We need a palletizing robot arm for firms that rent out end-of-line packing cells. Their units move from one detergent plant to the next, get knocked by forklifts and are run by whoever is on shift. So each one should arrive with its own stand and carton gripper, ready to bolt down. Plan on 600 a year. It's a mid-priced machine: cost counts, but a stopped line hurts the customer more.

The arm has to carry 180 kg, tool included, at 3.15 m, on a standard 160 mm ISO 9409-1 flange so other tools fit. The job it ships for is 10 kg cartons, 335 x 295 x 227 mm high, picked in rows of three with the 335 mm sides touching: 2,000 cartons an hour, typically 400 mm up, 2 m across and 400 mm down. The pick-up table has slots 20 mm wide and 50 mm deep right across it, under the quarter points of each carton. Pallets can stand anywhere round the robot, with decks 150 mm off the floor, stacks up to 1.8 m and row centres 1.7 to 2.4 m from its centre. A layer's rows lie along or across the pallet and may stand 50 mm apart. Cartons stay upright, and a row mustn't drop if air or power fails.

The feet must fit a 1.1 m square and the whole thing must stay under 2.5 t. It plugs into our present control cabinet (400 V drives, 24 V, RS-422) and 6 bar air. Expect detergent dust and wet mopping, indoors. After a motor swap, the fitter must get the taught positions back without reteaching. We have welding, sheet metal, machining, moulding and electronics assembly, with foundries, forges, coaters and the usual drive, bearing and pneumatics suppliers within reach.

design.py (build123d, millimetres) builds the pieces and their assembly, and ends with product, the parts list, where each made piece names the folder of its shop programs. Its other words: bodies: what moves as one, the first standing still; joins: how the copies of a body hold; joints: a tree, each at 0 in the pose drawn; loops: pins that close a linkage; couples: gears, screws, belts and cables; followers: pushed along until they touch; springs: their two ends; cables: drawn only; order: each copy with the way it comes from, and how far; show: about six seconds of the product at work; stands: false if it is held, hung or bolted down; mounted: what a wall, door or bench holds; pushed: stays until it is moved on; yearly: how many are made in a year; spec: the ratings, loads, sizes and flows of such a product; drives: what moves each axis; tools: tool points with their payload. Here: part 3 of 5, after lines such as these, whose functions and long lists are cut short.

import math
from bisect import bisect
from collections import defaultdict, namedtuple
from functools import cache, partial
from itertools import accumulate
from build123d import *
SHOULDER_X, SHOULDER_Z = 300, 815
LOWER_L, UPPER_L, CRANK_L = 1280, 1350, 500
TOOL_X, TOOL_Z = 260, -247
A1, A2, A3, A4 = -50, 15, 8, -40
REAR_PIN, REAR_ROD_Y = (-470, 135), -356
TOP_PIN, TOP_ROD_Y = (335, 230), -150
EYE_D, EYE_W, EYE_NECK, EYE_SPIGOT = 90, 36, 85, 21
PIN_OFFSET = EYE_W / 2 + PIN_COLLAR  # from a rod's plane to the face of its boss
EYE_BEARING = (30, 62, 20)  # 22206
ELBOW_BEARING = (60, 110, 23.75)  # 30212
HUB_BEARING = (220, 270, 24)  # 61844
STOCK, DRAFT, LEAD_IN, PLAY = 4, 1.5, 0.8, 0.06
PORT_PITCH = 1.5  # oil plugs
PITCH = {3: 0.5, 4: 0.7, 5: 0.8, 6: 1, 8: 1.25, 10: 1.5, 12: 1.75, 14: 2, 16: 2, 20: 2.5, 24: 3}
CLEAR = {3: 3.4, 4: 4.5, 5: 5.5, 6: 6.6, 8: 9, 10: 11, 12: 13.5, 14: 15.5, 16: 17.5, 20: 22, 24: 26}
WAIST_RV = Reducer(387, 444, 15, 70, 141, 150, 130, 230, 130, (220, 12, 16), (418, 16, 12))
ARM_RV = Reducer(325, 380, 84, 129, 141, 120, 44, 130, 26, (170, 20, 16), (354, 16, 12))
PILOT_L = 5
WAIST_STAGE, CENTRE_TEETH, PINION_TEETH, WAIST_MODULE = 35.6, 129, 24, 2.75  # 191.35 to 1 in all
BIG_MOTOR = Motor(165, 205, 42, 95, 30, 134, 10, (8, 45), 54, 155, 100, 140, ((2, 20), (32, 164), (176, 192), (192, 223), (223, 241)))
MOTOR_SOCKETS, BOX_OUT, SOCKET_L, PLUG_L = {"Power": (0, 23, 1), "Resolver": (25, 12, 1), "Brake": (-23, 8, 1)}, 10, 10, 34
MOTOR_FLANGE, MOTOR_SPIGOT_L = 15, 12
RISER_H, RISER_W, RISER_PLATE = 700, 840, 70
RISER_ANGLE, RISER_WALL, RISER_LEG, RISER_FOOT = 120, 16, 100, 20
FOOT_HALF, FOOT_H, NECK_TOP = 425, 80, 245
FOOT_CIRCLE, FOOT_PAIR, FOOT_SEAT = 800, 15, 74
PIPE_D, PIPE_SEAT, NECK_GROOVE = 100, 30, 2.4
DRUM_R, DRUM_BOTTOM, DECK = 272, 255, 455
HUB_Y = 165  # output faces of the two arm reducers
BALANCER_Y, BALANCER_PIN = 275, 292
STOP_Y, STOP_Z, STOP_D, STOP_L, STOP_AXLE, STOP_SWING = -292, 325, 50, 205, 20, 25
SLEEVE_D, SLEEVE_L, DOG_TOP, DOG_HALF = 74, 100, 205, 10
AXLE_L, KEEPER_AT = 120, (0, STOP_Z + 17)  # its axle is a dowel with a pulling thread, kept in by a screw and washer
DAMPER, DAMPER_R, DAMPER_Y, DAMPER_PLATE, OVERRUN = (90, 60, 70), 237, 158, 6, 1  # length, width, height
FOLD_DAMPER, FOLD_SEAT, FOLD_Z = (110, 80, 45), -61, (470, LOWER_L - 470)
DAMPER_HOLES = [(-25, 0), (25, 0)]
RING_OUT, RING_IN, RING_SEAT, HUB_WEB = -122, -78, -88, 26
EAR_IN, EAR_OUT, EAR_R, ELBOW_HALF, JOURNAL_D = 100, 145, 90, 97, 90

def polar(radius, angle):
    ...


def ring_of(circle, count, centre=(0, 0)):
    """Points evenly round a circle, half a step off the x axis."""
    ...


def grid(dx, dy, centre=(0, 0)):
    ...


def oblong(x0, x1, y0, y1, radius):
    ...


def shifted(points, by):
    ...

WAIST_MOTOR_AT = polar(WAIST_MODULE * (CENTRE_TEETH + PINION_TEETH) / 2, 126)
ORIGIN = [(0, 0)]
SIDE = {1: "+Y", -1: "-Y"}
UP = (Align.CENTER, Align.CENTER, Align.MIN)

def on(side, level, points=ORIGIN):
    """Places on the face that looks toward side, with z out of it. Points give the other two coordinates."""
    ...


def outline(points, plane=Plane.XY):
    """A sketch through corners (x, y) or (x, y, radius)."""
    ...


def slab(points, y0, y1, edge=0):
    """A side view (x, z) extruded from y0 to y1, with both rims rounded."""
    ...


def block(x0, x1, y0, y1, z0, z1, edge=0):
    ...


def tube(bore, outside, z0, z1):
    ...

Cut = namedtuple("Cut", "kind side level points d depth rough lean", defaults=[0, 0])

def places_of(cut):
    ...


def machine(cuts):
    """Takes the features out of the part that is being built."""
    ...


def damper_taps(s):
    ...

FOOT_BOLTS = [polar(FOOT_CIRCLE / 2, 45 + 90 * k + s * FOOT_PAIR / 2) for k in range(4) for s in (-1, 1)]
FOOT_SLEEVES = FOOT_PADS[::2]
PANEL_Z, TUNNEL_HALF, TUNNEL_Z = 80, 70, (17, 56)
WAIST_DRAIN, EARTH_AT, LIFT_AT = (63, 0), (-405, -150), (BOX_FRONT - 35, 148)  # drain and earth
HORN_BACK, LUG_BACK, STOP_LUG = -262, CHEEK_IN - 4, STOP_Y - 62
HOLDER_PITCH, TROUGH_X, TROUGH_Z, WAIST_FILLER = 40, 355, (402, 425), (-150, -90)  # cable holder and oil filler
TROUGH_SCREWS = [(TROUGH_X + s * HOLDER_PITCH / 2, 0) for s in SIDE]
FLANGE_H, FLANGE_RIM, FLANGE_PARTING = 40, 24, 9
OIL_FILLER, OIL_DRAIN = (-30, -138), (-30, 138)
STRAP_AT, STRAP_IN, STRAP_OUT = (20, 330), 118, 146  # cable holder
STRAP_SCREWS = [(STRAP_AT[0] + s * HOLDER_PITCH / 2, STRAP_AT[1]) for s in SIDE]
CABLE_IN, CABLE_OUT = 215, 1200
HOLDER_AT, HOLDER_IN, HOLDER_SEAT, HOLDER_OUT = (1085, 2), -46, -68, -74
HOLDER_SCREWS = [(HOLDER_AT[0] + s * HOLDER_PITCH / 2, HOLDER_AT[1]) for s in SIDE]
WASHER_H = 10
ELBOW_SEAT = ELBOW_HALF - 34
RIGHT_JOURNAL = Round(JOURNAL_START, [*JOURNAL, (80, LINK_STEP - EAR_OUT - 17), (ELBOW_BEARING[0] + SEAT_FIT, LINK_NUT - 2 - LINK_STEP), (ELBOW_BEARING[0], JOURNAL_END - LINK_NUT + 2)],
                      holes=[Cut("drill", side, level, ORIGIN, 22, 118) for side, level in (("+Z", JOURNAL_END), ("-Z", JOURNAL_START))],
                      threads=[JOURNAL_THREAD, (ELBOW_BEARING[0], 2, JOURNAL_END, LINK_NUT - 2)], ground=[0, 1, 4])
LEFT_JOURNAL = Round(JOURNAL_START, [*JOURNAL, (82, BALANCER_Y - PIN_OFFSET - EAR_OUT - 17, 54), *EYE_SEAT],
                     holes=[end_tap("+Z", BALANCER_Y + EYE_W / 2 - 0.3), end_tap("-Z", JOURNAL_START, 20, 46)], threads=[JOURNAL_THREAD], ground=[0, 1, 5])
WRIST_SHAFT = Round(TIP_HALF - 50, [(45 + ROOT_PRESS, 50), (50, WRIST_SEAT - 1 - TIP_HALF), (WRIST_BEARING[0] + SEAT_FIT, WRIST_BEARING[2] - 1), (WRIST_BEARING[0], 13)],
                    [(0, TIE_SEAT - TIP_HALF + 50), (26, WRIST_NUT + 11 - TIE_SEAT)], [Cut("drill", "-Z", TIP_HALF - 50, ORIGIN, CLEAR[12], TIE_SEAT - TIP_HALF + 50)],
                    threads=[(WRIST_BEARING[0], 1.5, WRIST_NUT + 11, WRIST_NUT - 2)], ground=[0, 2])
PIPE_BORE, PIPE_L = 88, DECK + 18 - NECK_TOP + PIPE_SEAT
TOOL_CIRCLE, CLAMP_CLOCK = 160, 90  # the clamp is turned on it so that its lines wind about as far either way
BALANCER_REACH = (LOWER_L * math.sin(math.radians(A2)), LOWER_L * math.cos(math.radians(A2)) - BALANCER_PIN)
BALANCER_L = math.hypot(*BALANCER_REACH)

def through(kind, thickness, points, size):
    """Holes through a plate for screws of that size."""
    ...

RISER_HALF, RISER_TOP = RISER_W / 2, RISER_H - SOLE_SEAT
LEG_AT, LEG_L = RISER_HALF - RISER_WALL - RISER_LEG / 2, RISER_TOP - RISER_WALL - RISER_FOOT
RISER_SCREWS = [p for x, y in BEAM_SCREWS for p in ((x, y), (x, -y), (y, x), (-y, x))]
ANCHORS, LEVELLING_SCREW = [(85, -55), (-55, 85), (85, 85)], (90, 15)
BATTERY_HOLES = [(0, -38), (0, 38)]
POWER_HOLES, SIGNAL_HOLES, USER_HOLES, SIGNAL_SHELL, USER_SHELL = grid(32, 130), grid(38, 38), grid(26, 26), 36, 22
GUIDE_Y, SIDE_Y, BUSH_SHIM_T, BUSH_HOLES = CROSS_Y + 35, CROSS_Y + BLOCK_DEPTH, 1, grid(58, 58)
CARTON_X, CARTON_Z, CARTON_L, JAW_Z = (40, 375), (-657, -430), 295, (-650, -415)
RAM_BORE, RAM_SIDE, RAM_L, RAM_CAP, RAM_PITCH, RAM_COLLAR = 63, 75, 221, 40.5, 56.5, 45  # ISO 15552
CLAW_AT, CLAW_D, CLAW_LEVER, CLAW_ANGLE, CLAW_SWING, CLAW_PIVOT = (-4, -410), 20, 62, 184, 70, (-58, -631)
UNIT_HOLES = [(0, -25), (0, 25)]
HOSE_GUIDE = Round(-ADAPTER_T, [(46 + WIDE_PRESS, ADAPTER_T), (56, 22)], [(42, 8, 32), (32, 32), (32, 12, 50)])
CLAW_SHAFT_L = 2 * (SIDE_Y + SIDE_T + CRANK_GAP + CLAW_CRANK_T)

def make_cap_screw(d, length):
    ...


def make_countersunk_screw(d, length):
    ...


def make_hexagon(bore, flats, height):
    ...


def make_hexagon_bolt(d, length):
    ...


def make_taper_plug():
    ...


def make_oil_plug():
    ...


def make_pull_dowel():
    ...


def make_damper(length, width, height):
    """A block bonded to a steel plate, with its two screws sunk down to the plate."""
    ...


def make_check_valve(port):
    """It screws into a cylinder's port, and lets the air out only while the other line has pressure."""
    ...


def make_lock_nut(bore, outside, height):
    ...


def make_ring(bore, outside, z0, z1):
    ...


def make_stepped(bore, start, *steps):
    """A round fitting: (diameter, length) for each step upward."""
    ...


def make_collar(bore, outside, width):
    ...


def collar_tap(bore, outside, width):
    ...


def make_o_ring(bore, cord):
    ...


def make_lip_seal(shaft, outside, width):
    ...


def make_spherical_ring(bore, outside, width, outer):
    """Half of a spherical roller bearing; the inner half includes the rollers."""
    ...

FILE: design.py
def reducer_layout(rv):
    """Radius of the pin ring and of the carrier, and the heights of bearing, two discs, bearing and spur gears."""
    at = lambda share: round(share * rv.length)
    return round(0.46 * rv.body), round(0.39 * rv.body), [(at(a), at(b)) for a, b in ((0.14, 0.28), (0.3, 0.44), (0.46, 0.6), (0.62, 0.76), (0.82, 0.94))]


def make_reducer_case(rv):
    pins, r, groove = reducer_layout(rv)[0], (rv.body - PLAY) / 2, rv.flange_to + 4
    low = [(pins, 7), (r, 7), (r, rv.flange_from)] if rv.flange_from > 7 else [(pins, 7)]
    with BuildPart() as case:
        revolve(outline([*low, (rv.flange / 2, rv.flange_from), (rv.flange / 2, rv.flange_to), (r, rv.flange_to), (r, groove), (r - 2.9, groove), (r - 2.9, groove + 4.4), (r, groove + 4.4),
                         (r, rv.length), (pins, rv.length)], Plane.XZ), Axis.Z)
        machine([Cut("drill", "+Z", rv.flange_to, ring_of(*rv.case_screws[:2]), CLEAR[rv.case_screws[2]], rv.flange_to - rv.flange_from)])
    return case.part


def output_taps(rv):
    return Cut("thread", "-Z", 0, ring_of(*rv.output_screws[:2]), rv.output_screws[2], 30 if rv.length > 100 else 16)


def make_reducer_carrier(rv):
    pins, r, levels = reducer_layout(rv)
    with BuildPart() as carrier:
        add([make_stepped(0, -PILOT_L, (rv.pilot - PLAY, PILOT_L), (2 * r, levels[0][1])), tube(0, 2 * r, *levels[3])])
        with PolarLocations(0.72 * r, 3, 60):
            add(tube(0, 0.4 * r, levels[0][1], levels[3][0]))
        add(tube(0, rv.bore + 0.1, -PILOT_L if rv is WAIST_RV else levels[0][1], rv.length), mode=Mode.SUBTRACT)
        with PolarLocations(rv.crank_circle / 2, 3):
            add(tube(0, 0.2 * r, levels[0][1], rv.length), mode=Mode.SUBTRACT)
        machine([output_taps(rv)])
    return carrier.part


def make_cycloid_disc(rv):
    pins, r, levels = reducer_layout(rv)
    with BuildPart() as disc:
        with BuildSketch():
            Circle(pins - 0.5)
            Circle(rv.bore / 2 + 3, mode=Mode.SUBTRACT)
            with PolarLocations(1.02 * pins, 39):
                Circle(0.055 * pins, mode=Mode.SUBTRACT)
            with PolarLocations(0.72 * r, 3, 60):
                Circle(0.2 * r + 2, mode=Mode.SUBTRACT)
            with PolarLocations(rv.crank_circle / 2, 3):
                Circle(0.1 * r, mode=Mode.SUBTRACT)
        extrude(amount=levels[1][1] - levels[1][0])
    return disc.part


def make_eccentric_shaft(rv):
    pins, r, levels = reducer_layout(rv)
    gear = min(rv.crank_circle - rv.sun - 1, 2 * pins - rv.crank_circle - 2)
    return make_stepped(0, levels[0][1], (0.2 * r, levels[4][0] - levels[0][1]), (gear, levels[4][1] - levels[4][0]))


def make_centre_gear():
    return make_stepped(PIPE_D + 4, 82, (WAIST_RV.sun + 5, 4.95), (WAIST_RV.sun, 20.1), (WAIST_RV.sun + 5, 4.95), (WAIST_RV.sun, 38), (WAIST_MODULE * CENTRE_TEETH - 1, 26))


def make_input_gear(motor, gear_d, gear_w, reach):
    """The reducer's pinion, with the keyed socket that takes the motor shaft and the seat of its centre bolt."""
    hub, shaft, bolt = motor.shaft + 10, shaft_length(motor), shaft_tap(motor).d
    with BuildPart() as gear:
        add([tube(0, gear_d, -reach, gear_w - reach), tube(0, min(gear_d, hub) - 2, -reach, -shaft), tube(0, hub, -shaft - 2, -2)])
        add([tube(0, motor.shaft, -shaft, 0), block(0, motor.shaft / 2 + 2, -3, 3, -shaft, 0), tube(0, CLEAR[bolt], -reach, 0), tube(0, 2 * bolt, -reach - 1, -motor.bolt_seat)], mode=Mode.SUBTRACT)
    return gear.part


def shaft_tap(motor):
    return Cut("thread", "-Z", -shaft_length(motor), ORIGIN, motor.bolt[0], 2.5 * motor.bolt[0])


def shaft_length(motor):
    return 26 if motor is BIG_MOTOR else 22


def motor_sketch(motor, z):
    with BuildSketch(Plane.XY.offset(z)) as sketch:
        Rectangle(motor.side, motor.side)
        chamfer(sketch.vertices(), 0.19 * motor.side)
        fillet(sketch.vertices(), 8)
        with GridLocations(motor.screw_pitch, motor.screw_pitch, 2, 2):
            Circle(motor.screw + 0.5, mode=Mode.SUBTRACT)
        with PolarLocations(motor.side / 2, 4), GridLocations(0, 0.52 * motor.side, 1, 2):  # a groove along each side of each corner
            Circle(2.5, mode=Mode.SUBTRACT)
    return sketch.sketch


def make_motor_housing(motor):
    levels = motor.levels
    with BuildPart() as housing:
        with BuildSketch():
            RectangleRounded(motor.side, motor.side, 14)
            with GridLocations(motor.screw_pitch, motor.screw_pitch, 2, 2):
                Circle(CLEAR[motor.screw] / 2, mode=Mode.SUBTRACT)
        extrude(amount=MOTOR_FLANGE)
        extrude(motor_sketch(motor, MOTOR_FLANGE), motor.length - MOTOR_FLANGE)
        with PolarLocations(motor.side / 2, 4), GridLocations(0, 0.44 * motor.side, 1, 2):  # notches at the joints with the end shields
            add([block(-3, 3, -8, 8, z, z + 12) for z in (MOTOR_FLANGE, motor.length - 12)], mode=Mode.SUBTRACT)
        add(make_stepped(0, -MOTOR_SPIGOT_L, (motor.spigot - PLAY, 4), (motor.spigot - 5, 4), (motor.spigot - PLAY, 4)))
        front, rear = levels[0][1], levels[2]
        add(make_stepped(0, -MOTOR_SPIGOT_L, (motor.shaft + 14, MOTOR_SPIGOT_L + levels[0][0]), (2 * motor.shaft + 2, front - levels[0][0]), (motor.stator, rear[0] - front),
                         (2 * motor.shaft + 2, rear[1] - rear[0]), (motor.brake_room, motor.length - rear[1])), mode=Mode.SUBTRACT)
    return housing.part


def make_motor_rotor(motor):
    levels = motor.levels
    with BuildPart() as rotor:
        add([tube(0, motor.shaft, -shaft_length(motor), levels[4][1]), tube(0, motor.shaft + 6, levels[0][1] + 0.05, levels[2][0] - 0.05), tube(0, motor.rotor, *levels[1]),
             block(0, motor.shaft / 2 + 2, -3, 3, -shaft_length(motor), -4)])
        machine([shaft_tap(motor)])
    return rotor.part


def motor_socket(motor, kind):
    return on("+Y", motor.side / 2 + BOX_OUT, [(MOTOR_SOCKETS[kind][0], motor.length + motor.cover / 2)])[0]


def make_motor_plug(d):
    """A straight plug with its coupling nut and cable grip."""
    with BuildPart() as plug:
        add(make_stepped(0, 1, (d + 4, 14), (d + 2, PLUG_L - 23), (0.6 * d + 4, 8)))
        add(tube(0, d, 0, SOCKET_L), mode=Mode.SUBTRACT)
    return plug.part


def make_motor_cover(motor):
    """The cover, with its four screws and the connection box toward +y."""
    top = motor.length + motor.cover
    with BuildPart() as cover:
        with BuildSketch(Plane.XY.offset(motor.length)) as sketch:
            Rectangle(motor.side, motor.side)
            chamfer(sketch.vertices(), 0.3 * motor.side)
            fillet(sketch.vertices(), 14)
        extrude(amount=motor.cover)
        fillet(cover.edges().group_by(Axis.Z)[-1], 8)
        chamfer(cover.edges().group_by(Axis.Z)[0], 1.5)
        add(block(-34, 34, motor.side / 2 - 16, motor.side / 2 + BOX_OUT, motor.length + 0.5, top - 0.5, 1.5))
        for kind, (x, d, pitch) in MOTOR_SOCKETS.items():
            add([motor_socket(motor, kind) * shape for shape in (tube(d - 2.5, d, 0, SOCKET_L), block(d / 2 - 2.2, d / 2 - 1, -0.6, 0.6, 0, SOCKET_L - 1))])
        add(tube(0, motor.brake_room, motor.length, top - 4), mode=Mode.SUBTRACT)
        with Locations(on("+Z", motor.length, grid(motor.screw_pitch, motor.screw_pitch))):  # way for the key
            Cylinder(motor.screw - 1, motor.cover, align=UP, mode=Mode.SUBTRACT)
        with Locations(on("+Z", top, ring_of(0.76 * motor.side, 4))):
            add(make_hexagon(3, 8, 3))
    return cover.part


def make_ram_body():
    """ISO 15552 cylinder 63 x 100; its front face lies on z = 0."""
    with BuildPart() as body:
        for z, size, length in ((0, RAM_SIDE, RAM_CAP), (-RAM_CAP, RAM_SIDE - 4, RAM_L - 2 * RAM_CAP), (RAM_CAP - RAM_L, RAM_SIDE, RAM_CAP)):
            with BuildSketch(Plane.XY.offset(z)):
                RectangleRounded(size, size, 7)
            extrude(amount=-length)
        Cylinder(RAM_COLLAR / 2, 27, align=UP)
        add([tube(0, RAM_BORE, RAM_CAP - RAM_L, -RAM_CAP), tube(0, 20.2, -RAM_CAP, 27)], mode=Mode.SUBTRACT)
        machine([RAM_TAPS, RAM_PORT])
    return body.part


RAM_TAPS = Cut("thread", "+Z", 0, grid(RAM_PITCH, RAM_PITCH), 8, 16)
RAM_PORT, CLAW_PORT = Cut("port", "-Y", -RAM_SIDE / 2, [(0, RAM_CAP / 2 - RAM_L)], 16.7, 12), Cut("port", "+X", 19, [(0, -136)], 9.7, 8)  # G3/8 and G1/8: the ports that hold the load


def make_claw_cylinder():
    """Round cylinder 32 x 63, from its rear eye, with a switch on a band at each end of the stroke."""
    with BuildPart() as body:
        add([make_stepped(0, -166, (30, 18), (38, 24), (34, 86), (38, 22)), slab([(-14, -16), (14, -16), (14, 14, 13), (-14, 14, 13)], -7.9, 7.9)])
        with Locations((0, 0, -52), (0, 0, -110)):
            add([tube(0, 36, -4, 4), block(16, 25, -4, 4, -12, 12, 1)])
        add([tube(0, 32, -124, -38), tube(0, 12.1, -166, -100), on("+Y", 0)[0] * tube(0, 10.1, -9, 9)], mode=Mode.SUBTRACT)
        machine([CLAW_PORT])
    return body.part


def make_claw_piston_rod():
    with BuildPart() as rod:
        add([make_stepped(0, 9, (14, 37), (12, 109.8), (31.9, 22.9)), on("+Y", 0)[0] * tube(0, 28, -7.5, 7.5)])
        add(on("+Y", 0)[0] * tube(0, 10.1, -9, 9), mode=Mode.SUBTRACT)
    return rod.part


# The lines that each hose guide grips: place in it and diameter
GUIDE_LINES = [[(polar(8, -30), 8), (polar(8, -150), 8), (polar(8, 90), 10)], [((0, 0), 8)]]


def make_hose_grommet(lines):
    with BuildPart() as grommet:
        add(tube(0, HOSE_GUIDE.bore[1][0] + 0.6, -18, 8))
        machine([Cut("drill", "+Z", 8, [at], d, 26) for at, d in lines])
    return grommet.part


BUSH_TAPS = Cut("thread", "-Z", 0, BUSH_HOLES, 8, 18)
UNIT_TAPS = Cut("thread", "-Z", 0, UNIT_HOLES, 6, 12)
BRACKET_TAPS = Cut("thread", "-Z", 0, [(0, -22), (0, 22)], 6, 12)


def make_valve_terminal():
    with BuildPart() as valves:
        add([block(-105, 105, -45, 45, 0, 28, 2), *[block(x - 16, x + 16, -60, 60, 26, 72, 3) for x in (-18, 18)], block(-102, -42, -42, 42, 26, 82, 4), block(42, 102, -40, 40, 26, 55, 4)])
        machine([UNIT_TAPS])
    return valves.part


def make_junction_box():
    with BuildPart() as box:
        add([block(-50, 50, -65, 65, 0, 42, 4), block(-52, 52, -67, 67, 38, 54, 4)])
        machine([UNIT_TAPS])
    return box.part


def make_regulator():
    with BuildPart() as regulator:
        add([block(-28, 28, -35, 35, 0, 70, 4), make_stepped(0, 68, (30, 24), (40, 46)), on("-Y", -34, [(0, 42)])[0] * make_stepped(0, 0, (14, 8), (42, 20))])
        machine([UNIT_TAPS])
    return regulator.part


def make_tool_socket():
    with BuildPart() as socket:
        add([block(-36, 36, -34, 34, 0, 16, 2), block(-32, 32, -28, 28, 14, 70, 6), on("-Y", -27, [(0, 44)])[0] * make_hexagon(13, 24, 18)])
        machine([BRACKET_TAPS])
    return socket.part


def make_air_manifold():
    with BuildPart() as manifold:
        add([block(-20, 45, -36, 36, 0, 36, 3), *[place * make_hexagon(8.5, 17, 26) for place in on("+X", 44, [(-23, 18), (0, 18), (23, 18)])]])
        machine([BRACKET_TAPS])
    return manifold.part


def make_battery():
    with BuildPart() as battery:
        add([block(-18, 18, -45, 45, -10, 0, 1), block(-17, 17, -31, 31, -36, -4, 8)])
        machine([Cut("drill", "+Z", 0, BATTERY_HOLES, CLEAR[3], 10)])
    return battery.part


HOLDER_TAPS = Cut("thread", "-Z", 0, [(-HOLDER_PITCH / 2, 0), (HOLDER_PITCH / 2, 0)], 6, 16)


def make_cable_holder():
    with BuildPart() as holder:
        add(block(-30, 30, -40, 10, 0, 22, 3))
        add(block(-6, 6, -50, 20, 14, 17), mode=Mode.SUBTRACT)  # slot for the strap
        machine([HOLDER_TAPS])
    return holder.part


# The six lanes through the base: y and cable. A motor's lane has its resolver cable above and its brake cable below.
LANES, MOTOR_LANES, LANE_Z, BUNDLE = [(32, 9), (52, 12), (11, 12), (-11, 10), (-52, 12), (-32, 12)], (2, 1, 4, 0), 36, 10
RESOLVER_CABLE, BRAKE_CABLE = 6, 5


def make_cable_grommet():
    with BuildPart() as grommet:
        squeeze = 0.3
        extrude(outline(oblong(-TUNNEL_HALF - squeeze, TUNNEL_HALF + squeeze, TUNNEL_Z[0] - squeeze, TUNNEL_Z[1] + squeeze, 12), Plane.YZ), 14)
        machine([*[Cut("drill", "-X", 0, [(y, LANE_Z)], d, 14) for y, d in LANES],
                 *[Cut("drill", "-X", 0, [(LANES[k][0], LANE_Z + s * BUNDLE) for k in MOTOR_LANES], d, 14) for s, d in ((1, RESOLVER_CABLE), (-1, BRAKE_CABLE))]])
    return grommet.part


def make_stack_sensor():
    with BuildPart() as sensor:
        add(block(-16, 16, -62, 22, 0, 22, 3))
        machine([through("drill", 22, [(0, 12.5), (0, -12.5)], 4)])
    return sensor.part


def make_round_socket(shell, holes):
    with BuildPart() as socket:
        with BuildSketch():
            RectangleRounded(shell + 13, shell + 13, 5)
        extrude(amount=4)
        add(make_stepped(0, -24, (shell - 0.4, 24), (shell + 2, 26)))
        add(tube(0, shell - 4, 10, 26), mode=Mode.SUBTRACT)
        add(block(shell / 2 - 5, shell / 2 - 1, -1.5, 1.5, 10, 24))  # key
        machine([through("drill", 4, holes, 4)])
    return socket.part


def make_power_socket():
    with BuildPart() as socket:
        for width, length, z0, z1 in ((43, 140, 0, 4), (43, 120, 4, 29), (34, 111, -24, 0)):
            with BuildSketch(Plane.XY.offset(z0)):
                RectangleRounded(width, length, 4)
            extrude(amount=z1 - z0)
        add(block(-17, 17, -55, 55, 12, 40, 2), mode=Mode.SUBTRACT)
        add(block(13, 18, 30, 36, 12, 27))  # key
        machine([through("drill", 4, POWER_HOLES, 4)])
    return socket.part


def make_carton():
    with BuildPart() as carton:
        add(block(CARTON_X[0] - 0.5, CARTON_X[1] + 0.5, -CARTON_L / 2, CARTON_L / 2, *CARTON_Z, 3))
    return carton.part


ELBOW_TAPER_BORE = 60  # bore
ELBOW_TAPER_OD = 110  # outside diameter
ELBOW_TAPER_T = 23.75  # width in all, back to back
ELBOW_TAPER_B = 22  # width of the inner ring
ELBOW_TAPER_CW = 19  # width of the outer ring
ELBOW_TAPER_RI = 2  # inner ring: corner radius at the back, smallest
ELBOW_TAPER_RO = 1.5  # outer ring: corner radius at the back, smallest
ELBOW_TAPER_ROLLER = 11.8  # roller diameter, middle
ELBOW_TAPER_N = 19  # rollers
ELBOW_TAPER_ANGLE = 14.931  # outer raceway from the axis
ELBOW_TAPER_LEAN = 13.126  # roller axis from the shaft's axis
ELBOW_TAPER_APEX = -170.172  # height where the cones meet
ELBOW_TAPER_S = 187.151  # from there to the roller's middle


def make_elbow_taper_outer_ring():
    slope = math.tan(math.radians(ELBOW_TAPER_ANGLE))
    with BuildPart() as ring:
        Cylinder(ELBOW_TAPER_OD / 2, ELBOW_TAPER_CW, align=(Align.CENTER, Align.CENTER, Align.MIN))
        fillet(ring.edges().filter_by(GeomType.CIRCLE).sort_by(Axis.Z)[0], ELBOW_TAPER_RO)
        Cone(0.04 - ELBOW_TAPER_APEX * slope, 0.04 + (ELBOW_TAPER_CW - ELBOW_TAPER_APEX) * slope, ELBOW_TAPER_CW, align=(Align.CENTER, Align.CENTER, Align.MIN), mode=Mode.SUBTRACT)
    return ring.part

def make_elbow_taper_inner_ring():
    half = math.radians(ELBOW_TAPER_ANGLE - ELBOW_TAPER_LEAN)  # the roller's own taper
    slope = math.tan(math.radians(ELBOW_TAPER_LEAN) - half)
    long = 0.68 * ELBOW_TAPER_B
    low, high = ELBOW_TAPER_T - 0.87 * ELBOW_TAPER_B, ELBOW_TAPER_T - 0.19 * ELBOW_TAPER_B  # the raceway lies between two ribs
    r_low, r_high = (low - ELBOW_TAPER_APEX) * slope + 0.05, (high - ELBOW_TAPER_APEX) * slope + 0.05
    cage = (ELBOW_TAPER_BORE + ELBOW_TAPER_OD) / 4 + 0.2 * ELBOW_TAPER_ROLLER
    flare = 0.41 * ELBOW_TAPER_B * math.tan(math.radians(ELBOW_TAPER_LEAN))
    with BuildPart() as ring:
        with Locations((0, 0, (low + high) / 2)):
            Cone(cage - flare, cage + flare, 0.82 * ELBOW_TAPER_B)
            Cone(cage - flare - 0.12 * ELBOW_TAPER_ROLLER, cage + flare - 0.12 * ELBOW_TAPER_ROLLER, 0.82 * ELBOW_TAPER_B, mode=Mode.SUBTRACT)
        with Locations(*[Rot(0, 0, 360 * k / ELBOW_TAPER_N) * Pos(0, 0, ELBOW_TAPER_APEX) * Rot(0, ELBOW_TAPER_LEAN, 0) * Pos(0, 0, ELBOW_TAPER_S) for k in range(ELBOW_TAPER_N)]):
            Cone((ELBOW_TAPER_S - long / 2) * math.tan(half), (ELBOW_TAPER_S + long / 2) * math.tan(half), long)
        with BuildSketch(Plane.XZ):
            Polygon((ELBOW_TAPER_BORE / 2, ELBOW_TAPER_T - ELBOW_TAPER_B), (r_low + 0.12 * ELBOW_TAPER_ROLLER, ELBOW_TAPER_T - ELBOW_TAPER_B), (r_low + 0.12 * ELBOW_TAPER_ROLLER, low), (r_low, low), (r_high, high),
                    (r_high + 0.35 * ELBOW_TAPER_ROLLER, high), (r_high + 0.35 * ELBOW_TAPER_ROLLER, ELBOW_TAPER_T), (ELBOW_TAPER_BORE / 2, ELBOW_TAPER_T), align=None)
        revolve(axis=Axis.Z)
        fillet(ring.edges().filter_by(GeomType.CIRCLE).group_by(Axis.Z)[-1].sort_by(SortBy.RADIUS)[0], ELBOW_TAPER_RI)
    return ring.part


WRIST_TAPER_BORE = 40  # bore
WRIST_TAPER_OD = 80  # outside diameter
WRIST_TAPER_T = 19.75  # width in all, back to back
WRIST_TAPER_B = 18  # width of the inner ring
WRIST_TAPER_CW = 16  # width of the outer ring
WRIST_TAPER_RI = 1.5  # inner ring: corner radius at the back, smallest
WRIST_TAPER_RO = 1.5  # outer ring: corner radius at the back, smallest
WRIST_TAPER_ROLLER = 9.4  # roller diameter, middle
WRIST_TAPER_N = 17  # rollers
WRIST_TAPER_ANGLE = 13.856  # outer raceway from the axis
WRIST_TAPER_LEAN = 11.992  # roller axis from the shaft's axis
WRIST_TAPER_APEX = -131.026  # height where the cones meet
WRIST_TAPER_S = 144.387  # from there to the roller's middle


def make_wrist_taper_outer_ring():
    slope = math.tan(math.radians(WRIST_TAPER_ANGLE))
    with BuildPart() as ring:
        Cylinder(WRIST_TAPER_OD / 2, WRIST_TAPER_CW, align=(Align.CENTER, Align.CENTER, Align.MIN))
        fillet(ring.edges().filter_by(GeomType.CIRCLE).sort_by(Axis.Z)[0], WRIST_TAPER_RO)
        Cone(0.04 - WRIST_TAPER_APEX * slope, 0.04 + (WRIST_TAPER_CW - WRIST_TAPER_APEX) * slope, WRIST_TAPER_CW, align=(Align.CENTER, Align.CENTER, Align.MIN), mode=Mode.SUBTRACT)
    return ring.part


def make_wrist_taper_inner_ring():
    half = math.radians(WRIST_TAPER_ANGLE - WRIST_TAPER_LEAN)  # the roller's own taper
    slope = math.tan(math.radians(WRIST_TAPER_LEAN) - half)
    long = 0.68 * WRIST_TAPER_B
    low, high = WRIST_TAPER_T - 0.87 * WRIST_TAPER_B, WRIST_TAPER_T - 0.19 * WRIST_TAPER_B  # the raceway lies between two ribs
    r_low, r_high = (low - WRIST_TAPER_APEX) * slope + 0.05, (high - WRIST_TAPER_APEX) * slope + 0.05
    cage = (WRIST_TAPER_BORE + WRIST_TAPER_OD) / 4 + 0.2 * WRIST_TAPER_ROLLER
    flare = 0.41 * WRIST_TAPER_B * math.tan(math.radians(WRIST_TAPER_LEAN))
    with BuildPart() as ring:
        with Locations((0, 0, (low + high) / 2)):
            Cone(cage - flare, cage + flare, 0.82 * WRIST_TAPER_B)
            Cone(cage - flare - 0.12 * WRIST_TAPER_ROLLER, cage + flare - 0.12 * WRIST_TAPER_ROLLER, 0.82 * WRIST_TAPER_B, mode=Mode.SUBTRACT)
        with Locations(*[Rot(0, 0, 360 * k / WRIST_TAPER_N) * Pos(0, 0, WRIST_TAPER_APEX) * Rot(0, WRIST_TAPER_LEAN, 0) * Pos(0, 0, WRIST_TAPER_S) for k in range(WRIST_TAPER_N)]):
            Cone((WRIST_TAPER_S - long / 2) * math.tan(half), (WRIST_TAPER_S + long / 2) * math.tan(half), long)
        with BuildSketch(Plane.XZ):
            Polygon((WRIST_TAPER_BORE / 2, WRIST_TAPER_T - WRIST_TAPER_B), (r_low + 0.12 * WRIST_TAPER_ROLLER, WRIST_TAPER_T - WRIST_TAPER_B), (r_low + 0.12 * WRIST_TAPER_ROLLER, low), (r_low, low), (r_high, high),
                    (r_high + 0.35 * WRIST_TAPER_ROLLER, high), (r_high + 0.35 * WRIST_TAPER_ROLLER, WRIST_TAPER_T), (WRIST_TAPER_BORE / 2, WRIST_TAPER_T), align=None)
        revolve(axis=Axis.Z)
        fillet(ring.edges().filter_by(GeomType.CIRCLE).group_by(Axis.Z)[-1].sort_by(SortBy.RADIUS)[0], WRIST_TAPER_RI)
    return ring.part


LINEAR_BUSH_SHAFT = 30  # shaft diameter (h6, hardened)
LINEAR_BUSH_H = 30  # shaft's centre from the seat
LINEAR_BUSH_W = 78  # width
LINEAR_BUSH_L = 72  # length along the shaft
LINEAR_BUSH_T = 59.5  # overall height
LINEAR_BUSH_WING = 49  # height at the screws
LINEAR_BUSH_D = 45  # bush diameter
LINEAR_BUSH_LB = 64  # length of the bush or bushes inside
LINEAR_BUSH_BX = 58  # screws' pitch across
LINEAR_BUSH_BY = 58  # screws' pitch along the shaft
LINEAR_BUSH_TH = 8  # thread in the seat
LINEAR_BUSH_DEEP = 18  # thread depth
LINEAR_BUSH_HOLE = 7  # hole on through the block, for a smaller screw from the far side


def make_linear_bush_block():
    with BuildPart() as block:
        with BuildSketch(Plane.XZ):  # an extrusion: two wings and a raised middle over the bush
            with BuildLine():
                Polyline((0, 0), (LINEAR_BUSH_W / 2, 0), (LINEAR_BUSH_W / 2, LINEAR_BUSH_WING), (LINEAR_BUSH_D * 0.45, LINEAR_BUSH_WING), (LINEAR_BUSH_D * 0.35, LINEAR_BUSH_T), (0, LINEAR_BUSH_T), close=True)
            make_face()
            mirror(about=Plane.YZ)
        extrude(amount=LINEAR_BUSH_L / 2, both=True)
        with Locations(Location((0, 0, LINEAR_BUSH_H), (90, 0, 0))):
            Cylinder(LINEAR_BUSH_D / 2, LINEAR_BUSH_L, mode=Mode.SUBTRACT)
            Cylinder(LINEAR_BUSH_D / 2, LINEAR_BUSH_LB)  # the bush, held by a retaining ring at each end
            Cylinder(LINEAR_BUSH_D * 0.3 + LINEAR_BUSH_SHAFT * 0.2, LINEAR_BUSH_LB, mode=Mode.SUBTRACT)
            Cylinder(LINEAR_BUSH_D * 0.3 + LINEAR_BUSH_SHAFT * 0.2, LINEAR_BUSH_LB - LINEAR_BUSH_D * 0.06)
            Cylinder(LINEAR_BUSH_SHAFT / 2 + 0.02, LINEAR_BUSH_L, mode=Mode.SUBTRACT)
        with GridLocations(LINEAR_BUSH_BX, LINEAR_BUSH_BY, 2, 2):
            Cylinder(LINEAR_BUSH_HOLE / 2, LINEAR_BUSH_T, align=(Align.CENTER, Align.CENTER, Align.MIN), mode=Mode.SUBTRACT)
            Cylinder(LINEAR_BUSH_TH / 2, LINEAR_BUSH_DEEP, align=(Align.CENTER, Align.CENTER, Align.MIN), mode=Mode.SUBTRACT)
    return block.part



FOOT = Pos(0, 0, RISER_H)
FRAME = FOOT * Rot(0, 0, A1)
SHOULDER = FRAME * Pos(SHOULDER_X, 0, SHOULDER_Z)
LOWER = SHOULDER * Rot(0, A2, 0)
CRANK = SHOULDER * Rot(0, A3, 0)
LINK = LOWER * Pos(0, 0, LOWER_L) * Rot(0, -A2, 0)
UPPER = LINK * Rot(0, A3, 0)
WRIST = UPPER * Pos(UPPER_L, 0, 0) * Rot(0, -A3, 0)
DISC = WRIST * Pos(TOOL_X, 0, TOOL_Z) * Rot(0, 0, A4)
TOOL = DISC * Rot(0, 0, CLAMP_CLOCK)
PARALLEL = CRANK * Pos(-CRANK_L, 0, 0) * Rot(0, A2 - A3, 0)
REAR_ROD = SHOULDER * Pos(REAR_PIN[0], REAR_ROD_Y, REAR_PIN[1]) * Rot(0, A2, 0)
TOP_ROD = LINK * Pos(TOP_PIN[0], TOP_ROD_Y, TOP_PIN[1]) * Rot(0, 90 + A3, 0)
BARREL = LINK * Pos(0, BALANCER_Y, 0) * Rot(0, math.degrees(math.atan2(*BALANCER_REACH)), 0)
PULL = BARREL * Pos(0, 0, -BALANCER_L)
CLAW_PIN = shifted([polar(CLAW_LEVER, CLAW_ANGLE)], CLAW_AT)[0]
CLAW_Y = CLAW_SHAFT_L / 2 + 8
CLAW_LEAN = Rot(0, math.degrees(math.atan2(CLAW_PIVOT[0] - CLAW_PIN[0], CLAW_PIVOT[1] - CLAW_PIN[1])), 0)
CLAW_BARREL, CLAW_PULL = ({s: TOOL * Pos(x, s * CLAW_Y, z) * CLAW_LEAN for s in SIDE} for x, z in (CLAW_PIVOT, CLAW_PIN))
CLAW_BODIES = {-1: ("claw cylinder", "claw rod"), 1: ("far claw cylinder", "far claw rod")}
FLIP = Rot(180, 0, 0)


def point(place, *at):
    return [round(v, 4) for v in (place * Pos(*(at or (0, 0, 0)))).position]


def way(place, x=0, y=0, z=0):
    return [round(v, 7) for v in ((place * Pos(x, y, z)).position - place.position).normalized()]


def up(z):
    return Pos(0, 0, z)


def within(frame, places):
    return [frame * place for place in places]


ABOVE, BELOW, LEFT, RIGHT = [0, 0, 1], [0, 0, -1], way(FRAME, y=1), way(FRAME, y=-1)

# ---------------------------------------------------------------- parts list

WHITE, DARK = "#dcdde0 paint", "#262a3c paint"
IRON, ALLOY, MILD, STRUCTURAL, LIGHT = "ductile iron", "alloy steel 42CrMo4", "mild steel S235", "structural steel S355", "aluminium 6061-T6"
MADE = {
    (IRON, WHITE): ["Base", "Frame", "Motor flange", "Lower arm", "Parallel arm", "Parallel rod", "Upper arm", "Link", "Wrist housing"],
    ("cast steel", WHITE): ["Rod eye", "Swivel eye"],
    (ALLOY, "blackened steel"): ["Right journal", "Wrist shaft", "Turning disc", "Centring ring", "Swivel washer", "Stop pin", "Elbow spacer"],
    (ALLOY, WHITE): ["Rod pin", "Rod shaft", "Left journal", "Lock washer"],
    (STRUCTURAL, WHITE): ["Lower rod tube", "Upper rod tube", "Balancer barrel", "Top wall", "End wall", "Rod plug", "Piston", "Guide tube"],
    (STRUCTURAL, "chrome"): ["Pull rod"],
    (STRUCTURAL, DARK): ["Fixed cheek"],
    (STRUCTURAL, "zinc steel"): ["Cable pipe", "Claw shaft", "Tine", "Claw crank", "Pivot post"],
    (MILD, WHITE): ["Base lid", "Connector plate"],
    (MILD, "zinc steel"): ["Hose bracket", "Valve plate"],
    (MILD, DARK): ["Sole plate", "Riser leg", "Riser pad"],
    (MILD, "#d8281c paint"): ["Riser beam"],
    (LIGHT, WHITE): ["Wrist cap", "Link cap", "Button guard"],
    (LIGHT, DARK): ["Adapter plate", "Clamp post", "Long beam", "Tie bar", "Shaft support", "Cross beam", "Carriage", "Jaw plate", "Ram mount", "Jaw driver", "Hose hanger", "Sensor arm"],
    ("hardened shaft steel", "ground steel"): ["Guide shaft"],
    ("acetal (POM)", "black plastic"): ["Rod seal", "Guide ring", "Cable guide", "Spring guide"],
    ("acetal (POM)", "light grey plastic"): ["Hose guide"],
    ("stainless steel 304", "stainless steel"): ["Bush shim"],
    ("phosphor bronze", "bronze"): ["Guide bush", "Piston ring"],
    ("spring steel", "blackened steel"): ["Outer spring", "Inner spring"],
    ("rubber NR", "black rubber"): ["Jaw pad"],
    ("foam", "black rubber"): ["Lid gasket", "Panel gasket"],
    ("FR4", "green plastic"): ["Measurement board", "Brake board"],
}
PIECES = {name: {"folder": name.lower().replace(" ", "_"), "material": material, "finish": finish} for (material, finish), names in MADE.items() for name in names}
SHAPES, PLACES, BODIES, JOINS, STEPS = {}, defaultdict(list), defaultdict(list), [], [[]]


def buy(name, bought, make, *sizes, **data):
    """Lists a bought piece, with the function and sizes that draw it."""
    PIECES[name], SHAPES[name] = {"bought": bought, **data}, (make, sizes)
    return name


@cache
def bought_shape(name):
    make, sizes = SHAPES[name]
    return make(*sizes)


def copies(name, shape=None):
    return [place * (shape or bought_shape(name)) for place in PLACES[name]]


def tapped(cut):
    return [{"male": False, "d": cut.d, "pitch": PITCH[cut.d], "from": point(p), "to": point(p, 0, 0, -cut.depth)} for p in on(cut.side, cut.level, cut.points)]


def thread(male, d, pitch, z0, z1, place=Pos()):
    return [{"male": male, "d": d, "pitch": pitch, "from": point(place, 0, 0, z0), "to": point(place, 0, 0, z1)}]


for name, piece in (("Right journal", RIGHT_JOURNAL), ("Left journal", LEFT_JOURNAL), ("Wrist shaft", WRIST_SHAFT)):
    PIECES[name]["threads"] = [thread(True, *sizes)[0] for sizes in piece.threads] + [tapped(cut)[0] for cut in piece.holes if cut.kind == "tap"]


def steel_grams(bore, outside, length, fill=1.0):
    return round(math.pi / 4 * (outside ** 2 - bore ** 2) * length * 0.00785 * fill)


def put(name, body, *places):
    """Places copies of a piece on a body, and gives their names."""
    names = [f"{name}-{len(PLACES[name]) + k + 1}" for k in range(len(places))]
    PLACES[name] += places
    BODIES[body] += names
    return names


def step(names, direction=None, travel=150):
    STEPS[-1].append({"put": names, **({"from": direction, "travel": travel} if direction and STEPS[-1] else {})})
    return names


def fit(name, body, place, travel=150, z=1):
    """One copy, brought in along its own z axis."""
    return step(put(name, body, place), way(place, z=z), travel)[0]


def by_way_of(*moves):
    """Gives the last step its whole way out: (direction, distance) for each straight move."""
    STEPS[-1][-1] = {"put": STEPS[-1][-1]["put"], "path": [[v * distance for v in direction] for direction, distance in moves]}


def join(how, host, *others):
    JOINS.extend([other, host, how] for other in others)


def begin():
    """Starts a subassembly on the bench."""
    STEPS.append([])


def bring(name, direction, travel):
    """Ends the subassembly and brings it in."""
    steps = STEPS.pop()
    STEPS[-1] += [{"group": name, "steps": steps}, {"put": ["@" + name], "from": direction, "travel": travel}]


def screws(body, d, length, places, sunk=False, finish="zinc steel"):
    standard, name, make = ("ISO10642", "Countersunk screw", make_countersunk_screw) if sunk else ("ISO4762", "Screw", make_cap_screw)
    size = f"M{d}x{length}"
    if d == 14:
        name = buy(f"{name} {size}", f"socket cap screw {size}, class 12.9", make, d, length, material="steel", finish="blackened steel", grams=steel_grams(0, d, length + 2 * d), threads=thread(True, d, PITCH[d], 0, -length))
    else:
        name = buy(f"{name} {size}", f"{standard} {size}", make, d, length, finish=finish)
    return step(put(name, body, *places), way(places[0], z=1), length + 5)


def o_ring(body, bore, cord, place, z):
    fit(buy(f"O ring {bore:g}", f"ORING {bore:g}x{cord:g}", make_o_ring, bore, cord), body, place, 90, z)


def lip_seal(body, host, shaft, outside, place, width=8):
    name = buy(f"Shaft seal {shaft}", f"rotary shaft seal {shaft} x {outside} x {width}, NBR", make_lip_seal, shaft, outside, width, material="rubber NBR", finish="black rubber",
               grams=steel_grams(shaft, outside, width, 0.2))
    join("press", host, fit(name, body, place))


def taper_plugs(body, places):
    buy("Taper plug", "taper screw plug DIN 906 M12x1.5, with thread sealant", make_taper_plug, material="steel", finish="zinc steel", grams=7, threads=thread(True, 12, PORT_PITCH, 0, -10))
    step(put("Taper plug", body, *places), way(places[0], z=1), 15)


def spring_pin(body, length, place, *through_these):
    buy(f"Spring pin {length}", f"spring pin ISO 8752 5 x {length}", make_ring, 3, 5, -length, 0, material="spring steel", finish="blackened steel", grams=steel_grams(3, 5, length))
    join("press", fit(f"Spring pin {length}", body, place, length + 10), *through_these)


def collar(body, bore, width, place):
    sizes = (bore + PLAY, bore + 18, width)
    fit(buy(f"Shaft collar {bore}", f"set collar {bore} x {bore + 18} x {width}", make_collar, *sizes, material="steel", finish="blackened steel", grams=steel_grams(*sizes),
            threads=tapped(collar_tap(*sizes))), body, place, 60)
    fit(buy("Set screw", "ISO4026 M6x10", make_ring, 0, 6, -10, 0), body, place * on("+X", bore / 2 + 10, [(0, width / 2)])[0], 15)


def lock_nut(body, number, outside, height, pitch, place):
    d = 5 * number
    fit(buy(f"Lock nut KM{number}", f"slotted lock nut KM{number}, M{d}x{pitch}", make_lock_nut, d, outside, height, material="steel", finish="steel", grams=steel_grams(d, outside, height),
            threads=thread(False, d, pitch, 0, height)), body, place, 180)


def bearing(name, bought, makes, sizes, outer_body, inner_body, place, z=1):
    """Both rings of a roller bearing, in one step. makes: the functions of a taper bearing's rings; without them it is spherical."""
    make = lambda half: [makes[half == "inner"]] if makes else [make_spherical_ring, *sizes, half == "outer"]
    rings = [put(buy(f"{name} {half} ring", f"{bought}, {sizes[0]} x {sizes[1]} x {sizes[2]}", *make(half), material="bearing steel 100Cr6", finish="ground steel",
                     grams=steel_grams(*sizes, share)), body, place)[0] for half, body, share in (("outer", outer_body, 0.3), ("inner", inner_body, 0.45))]
    return step(rings, way(place, z=z))


def reducer(name, bought, rv, case_body, carrier_body, case_place, carrier_place, *more):
    """A cycloidal unit as delivered, with the O-ring of its case. It is the first piece of a subassembly."""
    pins, r, levels = reducer_layout(rv)
    part = lambda what, grams, make, *sizes, **more: buy(f"{name} reducer {what}", bought, make, *sizes, **{"material": "steel", "finish": "steel", "grams": grams, **more})
    high = levels[0][1] - levels[0][0]
    case_grams = steel_grams(2 * pins, rv.body, rv.length - 7) + steel_grams(rv.body, rv.flange, rv.flange_to - rv.flange_from)
    step([*put(part("case", case_grams, make_reducer_case, rv, finish=WHITE), case_body, case_place),
          *put(part("carrier", steel_grams(rv.bore, 2 * r, rv.length, 0.46), make_reducer_carrier, rv, threads=tapped(output_taps(rv))), carrier_body, carrier_place),
          *put(part("disc", steel_grams(rv.bore, 2 * pins, high, 0.82), make_cycloid_disc, rv), carrier_body, *[carrier_place * up(levels[k][0]) for k in (1, 2)]),
          *put(part("eccentric", steel_grams(0, 0.35 * r, rv.length, 0.8), make_eccentric_shaft, rv), carrier_body, *[carrier_place * Pos(*polar(rv.crank_circle / 2, a)) for a in (0, 120, 240)]),
          *put(part("main bearing", steel_grams(2 * r, 2 * pins, high, 0.7), make_ring, 2 * r + PLAY, 2 * pins, 0, high), case_body, *[case_place * up(levels[k][0]) for k in (0, 3)]), *more])
    o_ring(case_body, round(rv.body - 6.4, 1), 3.53, case_place * up(rv.flange_to + 6.2), 1)


def servo(axis, name, bought, motor, body, place, pinion):
    """A motor with its pinion and O-ring, brought to its seat, screwed down and plugged in. Gives stator, rotor and pinion."""
    stator, levels = motor.stator, motor.levels
    part = lambda what, grams, make, *sizes, **more: buy(f"{name} {what}", bought, make, *sizes, **{"material": "steel", "finish": "steel", "grams": grams, **more})
    ring = lambda what, bore, outside, k, finish: part(what, steel_grams(bore, outside, levels[k][1] - levels[k][0], 0.9), make_ring, bore, outside, *levels[k], finish=finish)
    gap, turning = motor.rotor, f"{axis} rotor"
    sockets = [thread(True, d, pitch, SOCKET_L, 0, motor_socket(motor, kind))[0] for kind, (x, d, pitch) in MOTOR_SOCKETS.items()]
    begin()
    fixed = [ring("stator", gap + 1.5, stator, 1, "copper"),
             part("housing", steel_grams(stator, 1.1 * motor.side, motor.length, 0.4), make_motor_housing, motor, material="aluminium", finish=WHITE),
             part("cover", steel_grams(0, motor.side, motor.cover, 0.12), make_motor_cover, motor, material="aluminium", finish=WHITE, threads=sockets),
             ring("front bearing", motor.shaft + PLAY, 2 * motor.shaft + 2, 0, "steel"), ring("rear bearing", motor.shaft + PLAY, 2 * motor.shaft + 2, 2, "steel"),
             ring("brake", motor.shaft + 1, motor.brake_room - 8, 3, "blackened steel"), ring("resolver", motor.shaft + 1, 2 * motor.shaft, 4, "aluminium")]
    rotor_grams = steel_grams(motor.shaft, gap, levels[1][1] - levels[1][0]) + steel_grams(0, motor.shaft, shaft_length(motor) + levels[4][1])
    inside = step([*put(part("rotor", rotor_grams, make_motor_rotor, motor, threads=tapped(shaft_tap(motor))), turning, place), *[put(n, body, place)[0] for n in fixed]])
    o_ring(body, motor.spigot - 5.5, 3, place * up(-6), -1)
    gear = fit(pinion, turning, place, 60, -1)
    screws(turning, *motor.bolt, within(place, on("-Z", -motor.bolt_seat)))
    bring(f"{axis} motor", way(place, z=1), 120)
    screws(body, motor.screw, 30, within(place, on("+Z", MOTOR_FLANGE, grid(motor.screw_pitch, motor.screw_pitch))), finish=WHITE if motor is BIG_MOTOR else "zinc steel")
    for kind, (x, d, pitch) in MOTOR_SOCKETS.items():
        plug = buy(f"{kind} plug", f"keyed {kind.lower()} plug M{d}, screened, IP67", make_motor_plug, d, material="brass", finish="nickel", grams=round(d * d / 5), threads=thread(False, d, pitch, 1, SOCKET_L))
        fit(plug, body, place * motor_socket(motor, kind), 20)
    return inside[1], inside[0], gear


SEALING_RING = buy("Sealing ring", "steel-cored sealing ring 30 x 62 x 8", make_stepped, EYE_BEARING[0] + 0.1, EYE_BEARING[2] / 2, (38, 2.5), (EYE_BEARING[1] - 0.2, 5), (50, 0.5),
                   material="steel", finish="black rubber", grams=45)


def rod_pin(body, host, place, back):
    """A pin pressed into its boss and drawn onto its collar by a screw, with the inner sealing ring.
    place is the middle of the eye, z outward; back, how far the boss's back lies from there."""
    pin = fit("Rod pin", body, place * up(-PIN_OFFSET), 60)
    join("press", host, pin)
    screws(body, 12, 50 if back > 95 else 40, [place * FLIP * up(back)], sunk=True, finish=WHITE)
    fit(SEALING_RING, body, place * FLIP, 50, -1)
    return pin


def damper(name, size, body, seat):
    buy(name, "polyurethane buffer block on a steel plate, {} x {} x {}, 95 Shore A".format(*size), make_damper, *size, material="polyurethane", finish="#c9c9c4 plastic", grams=round(math.prod(size) / 550))
    fit(name, body, seat, 60)
    screws(body, 8, 20, within(seat, on("+Z", DAMPER_PLATE, DAMPER_HOLES)))


def arm_dampers(s, body, link):
    for taps in damper_taps(s):
        damper("Damper", DAMPER, body, link * places_of(taps._replace(points=[(DAMPER_R, s * DAMPER_Y)]))[0])


PIPE_THREADS = {16.7: ("G3/8", 1.337), 9.7: ("G1/8", 0.907)}


def port_thread(port):
    return thread(False, port.d, PIPE_THREADS[port.d][1], 0, -port.depth, places_of(port)[0])


def check_valve(name, body, cylinder, port, clock):
    """Gives the valve's place, with its hose toward x and its pilot line toward z."""
    size, pitch = PIPE_THREADS[port.d]
    place = cylinder * places_of(port)[0] * Rot(0, 0, clock)
    fit(buy(name, f"pilot-operated check valve {size}", make_check_valve, port.d, material="brass", finish="nickel", grams=45, threads=thread(True, port.d, pitch, 0, -6)), body, place, 20)
    return place


def eye_bearing(eye, eye_place, rod_body, pin_body, pin=None):
    outer, inner = bearing("Eye bearing", "spherical roller bearing 22206 C3", None, EYE_BEARING, rod_body, pin_body, eye_place)
    join("press", eye, outer)
    if pin:
        join("press", pin, inner)
    return inner


def lock(body, place, *moves):
    fit("Lock washer", body, place, 30)
    if moves:
        by_way_of(*moves)
    screws(body, 12, 25, [place * up(WASHER_H)], sunk=True, finish=WHITE)


def close_eye(body, place):
    fit(SEALING_RING, body, place, 30)
    lock(body, place * up(EYE_W / 2))


def eye_at(place, toward):
    """An eye on a rod's z axis, with its neck toward +z or -z."""
    return place * Rot(90, 0, 0) * Rot(0, 0, 90 * toward)


def levelling_rod(body, tube_name, place, length, ends):
    """A tube with an eye welded (MAG) into each end. ends: the body and pin that each eye goes onto."""
    begin()
    rod = fit(tube_name, body, place * up(EYE_NECK))
    seats = [eye_at(place, 1), eye_at(place * up(length), -1)]
    eyes = [step(put("Rod eye", body, seat), way(seat, x=-1), 40)[0] for seat in seats]
    join("weld", rod, *eyes)
    rings = [eye_bearing(eye, seat, body, *end) for eye, seat, end in zip(eyes, seats, ends)]
    bring(body, RIGHT, 80)
    return rings


# ---------------------------------------------------------------- assembly, from the floor up

# Screws go in with medium thread locker; the slotted lock nuts and the through rod with the strong grade.

# Riser, MAG welded
QUARTERS = [Rot(0, 0, 90 * k) for k in range(4)]
pads = step(put("Riser pad", "base", *[q * Pos(LEG_AT, LEG_AT) for q in QUARTERS]))
legs = step(put("Riser leg", "base", *[q * Pos(LEG_AT, LEG_AT, RISER_FOOT) for q in QUARTERS]), ABOVE)
beams = [fit("Riser beam", "base", q * Pos(0, RISER_HALF, RISER_TOP)) for q in QUARTERS]
for k in range(4):
    join("weld", legs[k], pads[k], beams[k], beams[k - 1])
buy("Levelling screw", "ISO4017 M20x50", make_hexagon_bolt, 20, 50, finish="zinc steel")  # the feet are grouted once the seats are level
step(put("Levelling screw", "base", *[q * Pos(LEG_AT, LEG_AT) * Pos(*LEVELLING_SCREW, 50) for q in QUARTERS]), ABOVE, 55)
fit("Sole plate", "base", up(RISER_TOP))
screws("base", 16, 60, on("+Z", RISER_TOP + RISER_PLATE - 26, RISER_SCREWS))
buy("Guide sleeve", "locating sleeve 25 x 17 x 40, hardened", make_ring, 17, 24.98, -21, 19, material="steel", finish="steel", grams=83)
step(put("Guide sleeve", "base", *on("+Z", RISER_H, FOOT_SLEEVES)), ABOVE)

# Axis 1: the reducer's case turns with the frame, its carrier stands on the base
# Its bearings take 20.6 kN m, and 39 in a stop. The loaded arm stands at 15.2 at full reach, where the controller holds axis 2 to what is left.
WAIST_UNIT = "hollow cycloidal reducer, 320C class, 191.35 to 1, 3136 N m"
ARM_UNIT = "cycloidal reducer, 550 class, 201 to 1, 5390 N m"
TOOL_UNIT = "cycloidal reducer, 40E class, 81 to 1, 412 N m"
BIG_SERVO = "AC servo motor 400 V, 5.5 kW at 1750 rpm, 30 N m continuous, 75 N m peak, 1.25 N m/A, 4500 rpm at most, with resolver, winding thermistor and 24 V 45 N m brake"
TOOL_SERVO = "AC servo motor 400 V, 1.5 kW at 3000 rpm, 6 N m at rest, 16 N m peak, 1.25 N m/A, 4500 rpm at most, with resolver, winding thermistor and 24 V 9 N m brake"
begin()
base = fit("Base", "base", FOOT)
buy("Cable grommet", "split cable grommet with strain relief, 14 ways, 140 x 39", make_cable_grommet, material="rubber EPDM", finish="black rubber", grams=60)
join("press", base, fit("Cable grommet", "base", FOOT * Pos(-FOOT_HALF - 4, 0, 0)))
by_way_of(([1, 0, 0], 100), (BELOW, 100))
taper_plugs("base", within(FOOT, on("-Z", NECK_TOP - 40, [WAIST_DRAIN])))
bring("base", ABOVE, 150)
buy("Bolt M24x140", "ISO4017 M24x140", make_hexagon_bolt, 24, 140, finish="blackened steel")  # class 8.8, 725 N m
step(put("Bolt M24x140", "base", *within(FOOT, on("+Z", FOOT_SEAT, FOOT_BOLTS))), ABOVE, 145)
o_ring("base", WAIST_RV.pilot, 3, FOOT * up(NECK_TOP - NECK_GROOVE / 2), 1)
begin()
frame = fit("Frame", "frame", FRAME)
buy("Cable holder", "cable clamp with strap and two M6 inserts", make_cable_holder, material="PA6", finish="black plastic", grams=70, threads=tapped(HOLDER_TAPS))
fit("Cable holder", "frame", FRAME * Pos(TROUGH_X, 0, TROUGH_Z[1]))
screws("frame", 6, 35, within(FRAME, on("-Z", TROUGH_Z[0], TROUGH_SCREWS)))
FRAME_EYE, LUG_EYE = SHOULDER * on("-Y", REAR_ROD_Y, [REAR_PIN])[0], PULL * on("+Y", 0)[0]
horn_pin, lug_pin = rod_pin("frame", frame, FRAME_EYE, HORN_BACK - REAR_ROD_Y), rod_pin("frame", frame, LUG_EYE, BALANCER_Y - LUG_BACK)
begin()
centre_gear = put(buy("Waist reducer centre gear", WAIST_UNIT, make_centre_gear, material="steel", finish="steel", grams=17000), "centre gear", FRAME * up(NECK_TOP))[0]
reducer("Waist", WAIST_UNIT, WAIST_RV, "frame", "base", FRAME * up(NECK_TOP), FOOT * up(NECK_TOP), centre_gear)
bring("waist reducer", BELOW, 220)
screws("frame", 12, 80, within(FRAME, on("-Z", NECK_TOP + WAIST_RV.flange_from, ring_of(*WAIST_RV.case_screws[:2]))))
STOP = FRAME * Pos(0, STOP_Y, STOP_Z)
stop_pin = fit("Stop pin", "stop pin", STOP, 120, -1)
buy("Stop pin shim", "shim ring 20 x 40 x 1.5, chosen to suit the cast slot", make_ring, STOP_AXLE + 0.2, 40, 0, 1.5, material="steel", finish="steel", grams=11)
step(put("Stop pin shim", "frame", *[STOP * on(SIDE[s], s * (STOP_D / 2 + 0.4))[0] for s in SIDE]), BELOW, 120)
buy("Stop pin axle", f"hardened dowel pin with M10 pulling thread, ISO 8735 {STOP_AXLE} m6 x {AXLE_L}", make_pull_dowel, material="hardened steel", finish="ground steel", grams=283)
fit("Stop pin axle", "frame", FRAME * on("-Y", STOP_LUG, [(0, STOP_Z)])[0])  # m6 in H7: tapped in, and drawn by its thread
THICK_WASHER, KEEPER = 4, FRAME * on("-Y", STOP_LUG, [KEEPER_AT])[0]
fit(buy("Washer M8", "thick washer DIN 7349, 8.4 x 21 x 4", make_ring, 8.4, 21, 0, THICK_WASHER, material="steel", finish="zinc steel", grams=9), "frame", KEEPER, 20)
screws("frame", 8, 16, [KEEPER * up(THICK_WASHER)])
stop_sleeve = fit(buy("Stop sleeve", f"polyurethane tube {SLEEVE_D} x {STOP_D} x {SLEEVE_L}, 95 Shore A", make_ring, STOP_D + 0.1, SLEEVE_D, 0, SLEEVE_L,
                      material="polyurethane", finish="black rubber", grams=300), "stop pin", STOP * up(-STOP_L), 120, -1)
join("glue", stop_pin, stop_sleeve)
bring("frame", ABOVE, 100)
screws("base", 16, 60, within(FOOT, on("-Z", NECK_TOP - 36, ring_of(*WAIST_RV.output_screws[:2]))))
by_way_of((BELOW, 550), ([0, -1, 0], 700))
pipe = fit("Cable pipe", "base", FOOT * up(NECK_TOP - PIPE_SEAT), 280)
join("press", base, pipe)
lip_seal("frame", frame, PIPE_D, PIPE_D + 20, FRAME * up(DECK - 12), 10)
taper_plugs("frame", within(FRAME, on("+Z", DECK, [WAIST_FILLER])))
PIPE_MOUTH = FRAME * up(NECK_TOP - PIPE_SEAT + PIPE_L)
fit("Cable guide", "base", PIPE_MOUTH, 50)
for half_turn in QUARTERS[::2]:
    fit(buy("Set screw M6x12", "ISO4026 M6x12", make_ring, 0, 6, -12, 0), "base", PIPE_MOUTH * half_turn * on("+X", (PIPE_D - PLAY) / 2 + 12, [(0, -8)])[0], 15)
WAIST_MOTOR = FRAME * Pos(*WAIST_MOTOR_AT, DECK + 3) * Rot(0, 0, 90)
waist_drive = servo("waist", "Main motor", BIG_SERVO, BIG_MOTOR, "frame", WAIST_MOTOR,
                    buy("Waist reducer pinion", WAIST_UNIT, make_input_gear, BIG_MOTOR, WAIST_MODULE * PINION_TEETH - 1, 28, 64, material="steel", finish="steel", grams=1050))

# Axes 2 and 3: the two arms are joined by their bearing, hoisted between the cheeks, and take a reducer from each side
begin()
lower_arm = fit("Lower arm", "lower arm", LOWER)
fit("Cable holder", "lower arm", LOWER * on("-Y", STRAP_IN, [STRAP_AT])[0])
by_way_of((RIGHT, 90), (way(LOWER, z=-1), 700))
screws("lower arm", 6, 40, within(LOWER, on("+Y", STRAP_OUT, STRAP_SCREWS)))
arm_dampers(1, "lower arm", LOWER)
for seat in on("-X", FOLD_SEAT, [(0, z) for z in FOLD_Z]):
    damper("Fold damper", FOLD_DAMPER, "lower arm", LOWER * seat)
HUB = LOWER * on("-Y", RING_SEAT)[0]
HUB_NAME, HUB_MID = "deep groove ball bearing 61844-2RS C3, sealed and greased for life, 220 x 270 x 24", sum(HUB_BEARING[:2]) / 2
hub_rings = step([put(buy(f"Hub bearing {half} ring", HUB_NAME, make_ring, *sizes, 0, HUB_BEARING[2], material="bearing steel 100Cr6", finish="ground steel", grams=1500), body, HUB)[0]
                  for half, body, sizes in (("outer", "lower arm", (HUB_MID + PLAY, HUB_BEARING[1])), ("inner", "parallel arm", (HUB_BEARING[0], HUB_MID)))], RIGHT)
lip_seal("lower arm", lower_arm, HUB_BEARING[0] + 10, HUB_BEARING[1], HUB * up(HUB_BEARING[2] + 9) * FLIP)  # narrower than stock: the seal maker turns it to size
begin()
parallel_arm = fit("Parallel arm", "parallel arm", CRANK)
arm_dampers(-1, "parallel arm", CRANK)
bring("parallel arm", RIGHT, 300)
join("press", lower_arm, hub_rings[0])
bring("arms", ABOVE, 700)
arm_drives, ARM_MOTORS = {}, {}
for s, axis, body, link in ((1, "shoulder", "lower arm", LOWER), (-1, "crank", "parallel arm", CRANK)):
    seat = SHOULDER * on(SIDE[s], s * HUB_Y)[0] * Rot(0, 0, 90 - 90 * s)
    begin()
    reducer("Arm", ARM_UNIT, ARM_RV, "frame", body, seat, link * on(SIDE[s], s * HUB_Y)[0])
    bring(f"{axis} reducer", way(seat, z=1), 200)
    screws(body, 16, 50, within(link, on(SIDE[-s], s * (HUB_Y - HUB_WEB), ring_of(*ARM_RV.output_screws[:2]))))
    by_way_of((way(seat, z=-1), 135), (way(LOWER, z=-1), 130), (way(FRAME, x=1), 700))
    flange = seat * up(ARM_RV.flange_to)
    fit("Motor flange", "frame", flange)
    screws("frame", 12, 90, within(flange, on("+Z", FLANGE_RIM, ring_of(*ARM_RV.case_screws[:2]))), finish=WHITE)
    buy("Oil plug", "oil drain plug M20x1.5 with sealing ring, quick coupling and cap", make_oil_plug, material="steel", finish="blackened steel", grams=110, threads=thread(True, 20, PORT_PITCH, 0, -14))
    fit("Oil plug", "frame", flange * Pos(*OIL_DRAIN, FLANGE_H), 30)
    taper_plugs("frame", [flange * Pos(*OIL_FILLER, FLANGE_H)])
    ARM_MOTORS[s] = flange * up(FLANGE_H)
    arm_drives[axis] = servo(axis, "Main motor", BIG_SERVO, BIG_MOTOR, "frame", ARM_MOTORS[s],
                             buy("Arm reducer pinion", ARM_UNIT, make_input_gear, BIG_MOTOR, ARM_RV.sun, 20, 54, material="steel", finish="steel", grams=220))

# Elbow: the journals slide in the ears. The through rod draws them into the cones and onto the spacer, whose length sets the preload; the lock nuts centre the arm
ELBOW_TAPER = ("Elbow bearing", "taper roller bearing 30212", (make_elbow_taper_outer_ring, make_elbow_taper_inner_ring), ELBOW_BEARING)
OUTWARD = {s: LINK * on(SIDE[s], 0)[0] for s in SIDE}
begin()
upper_arm = fit("Upper arm", "upper arm", UPPER)
fit("Elbow spacer", "lower arm", OUTWARD[1], 200)
cones = {}
for s in SIDE:
    cup, cones[s] = bearing(*ELBOW_TAPER, "upper arm", "lower arm", OUTWARD[s] * up(ELBOW_SEAT))
    join("press", upper_arm, cup)
    lip_seal("upper arm", upper_arm, JOURNAL_D, ELBOW_BEARING[1], OUTWARD[s] * up(ELBOW_HALF - 9))

fit("Cable holder", "upper arm", UPPER * on("+Y", HOLDER_IN, [HOLDER_AT])[0])
by_way_of((LEFT, 35), (way(UPPER, x=1), CABLE_OUT - 5 - HOLDER_AT[0]), (way(UPPER, z=1), 500))
screws("upper arm", 6, 35, within(UPPER, on("-Y", HOLDER_SEAT, HOLDER_SCREWS)))
bring("upper arm", ABOVE, 300)
journals = {s: fit(name, "lower arm", OUTWARD[s]) for s, name in ((1, "Left journal"), (-1, "Right journal"))}
for s in SIDE:
    join("press", journals[s], cones[s])
    lock_nut("lower arm", 18, 120, 16, 2, OUTWARD[s] * up(EAR_OUT))
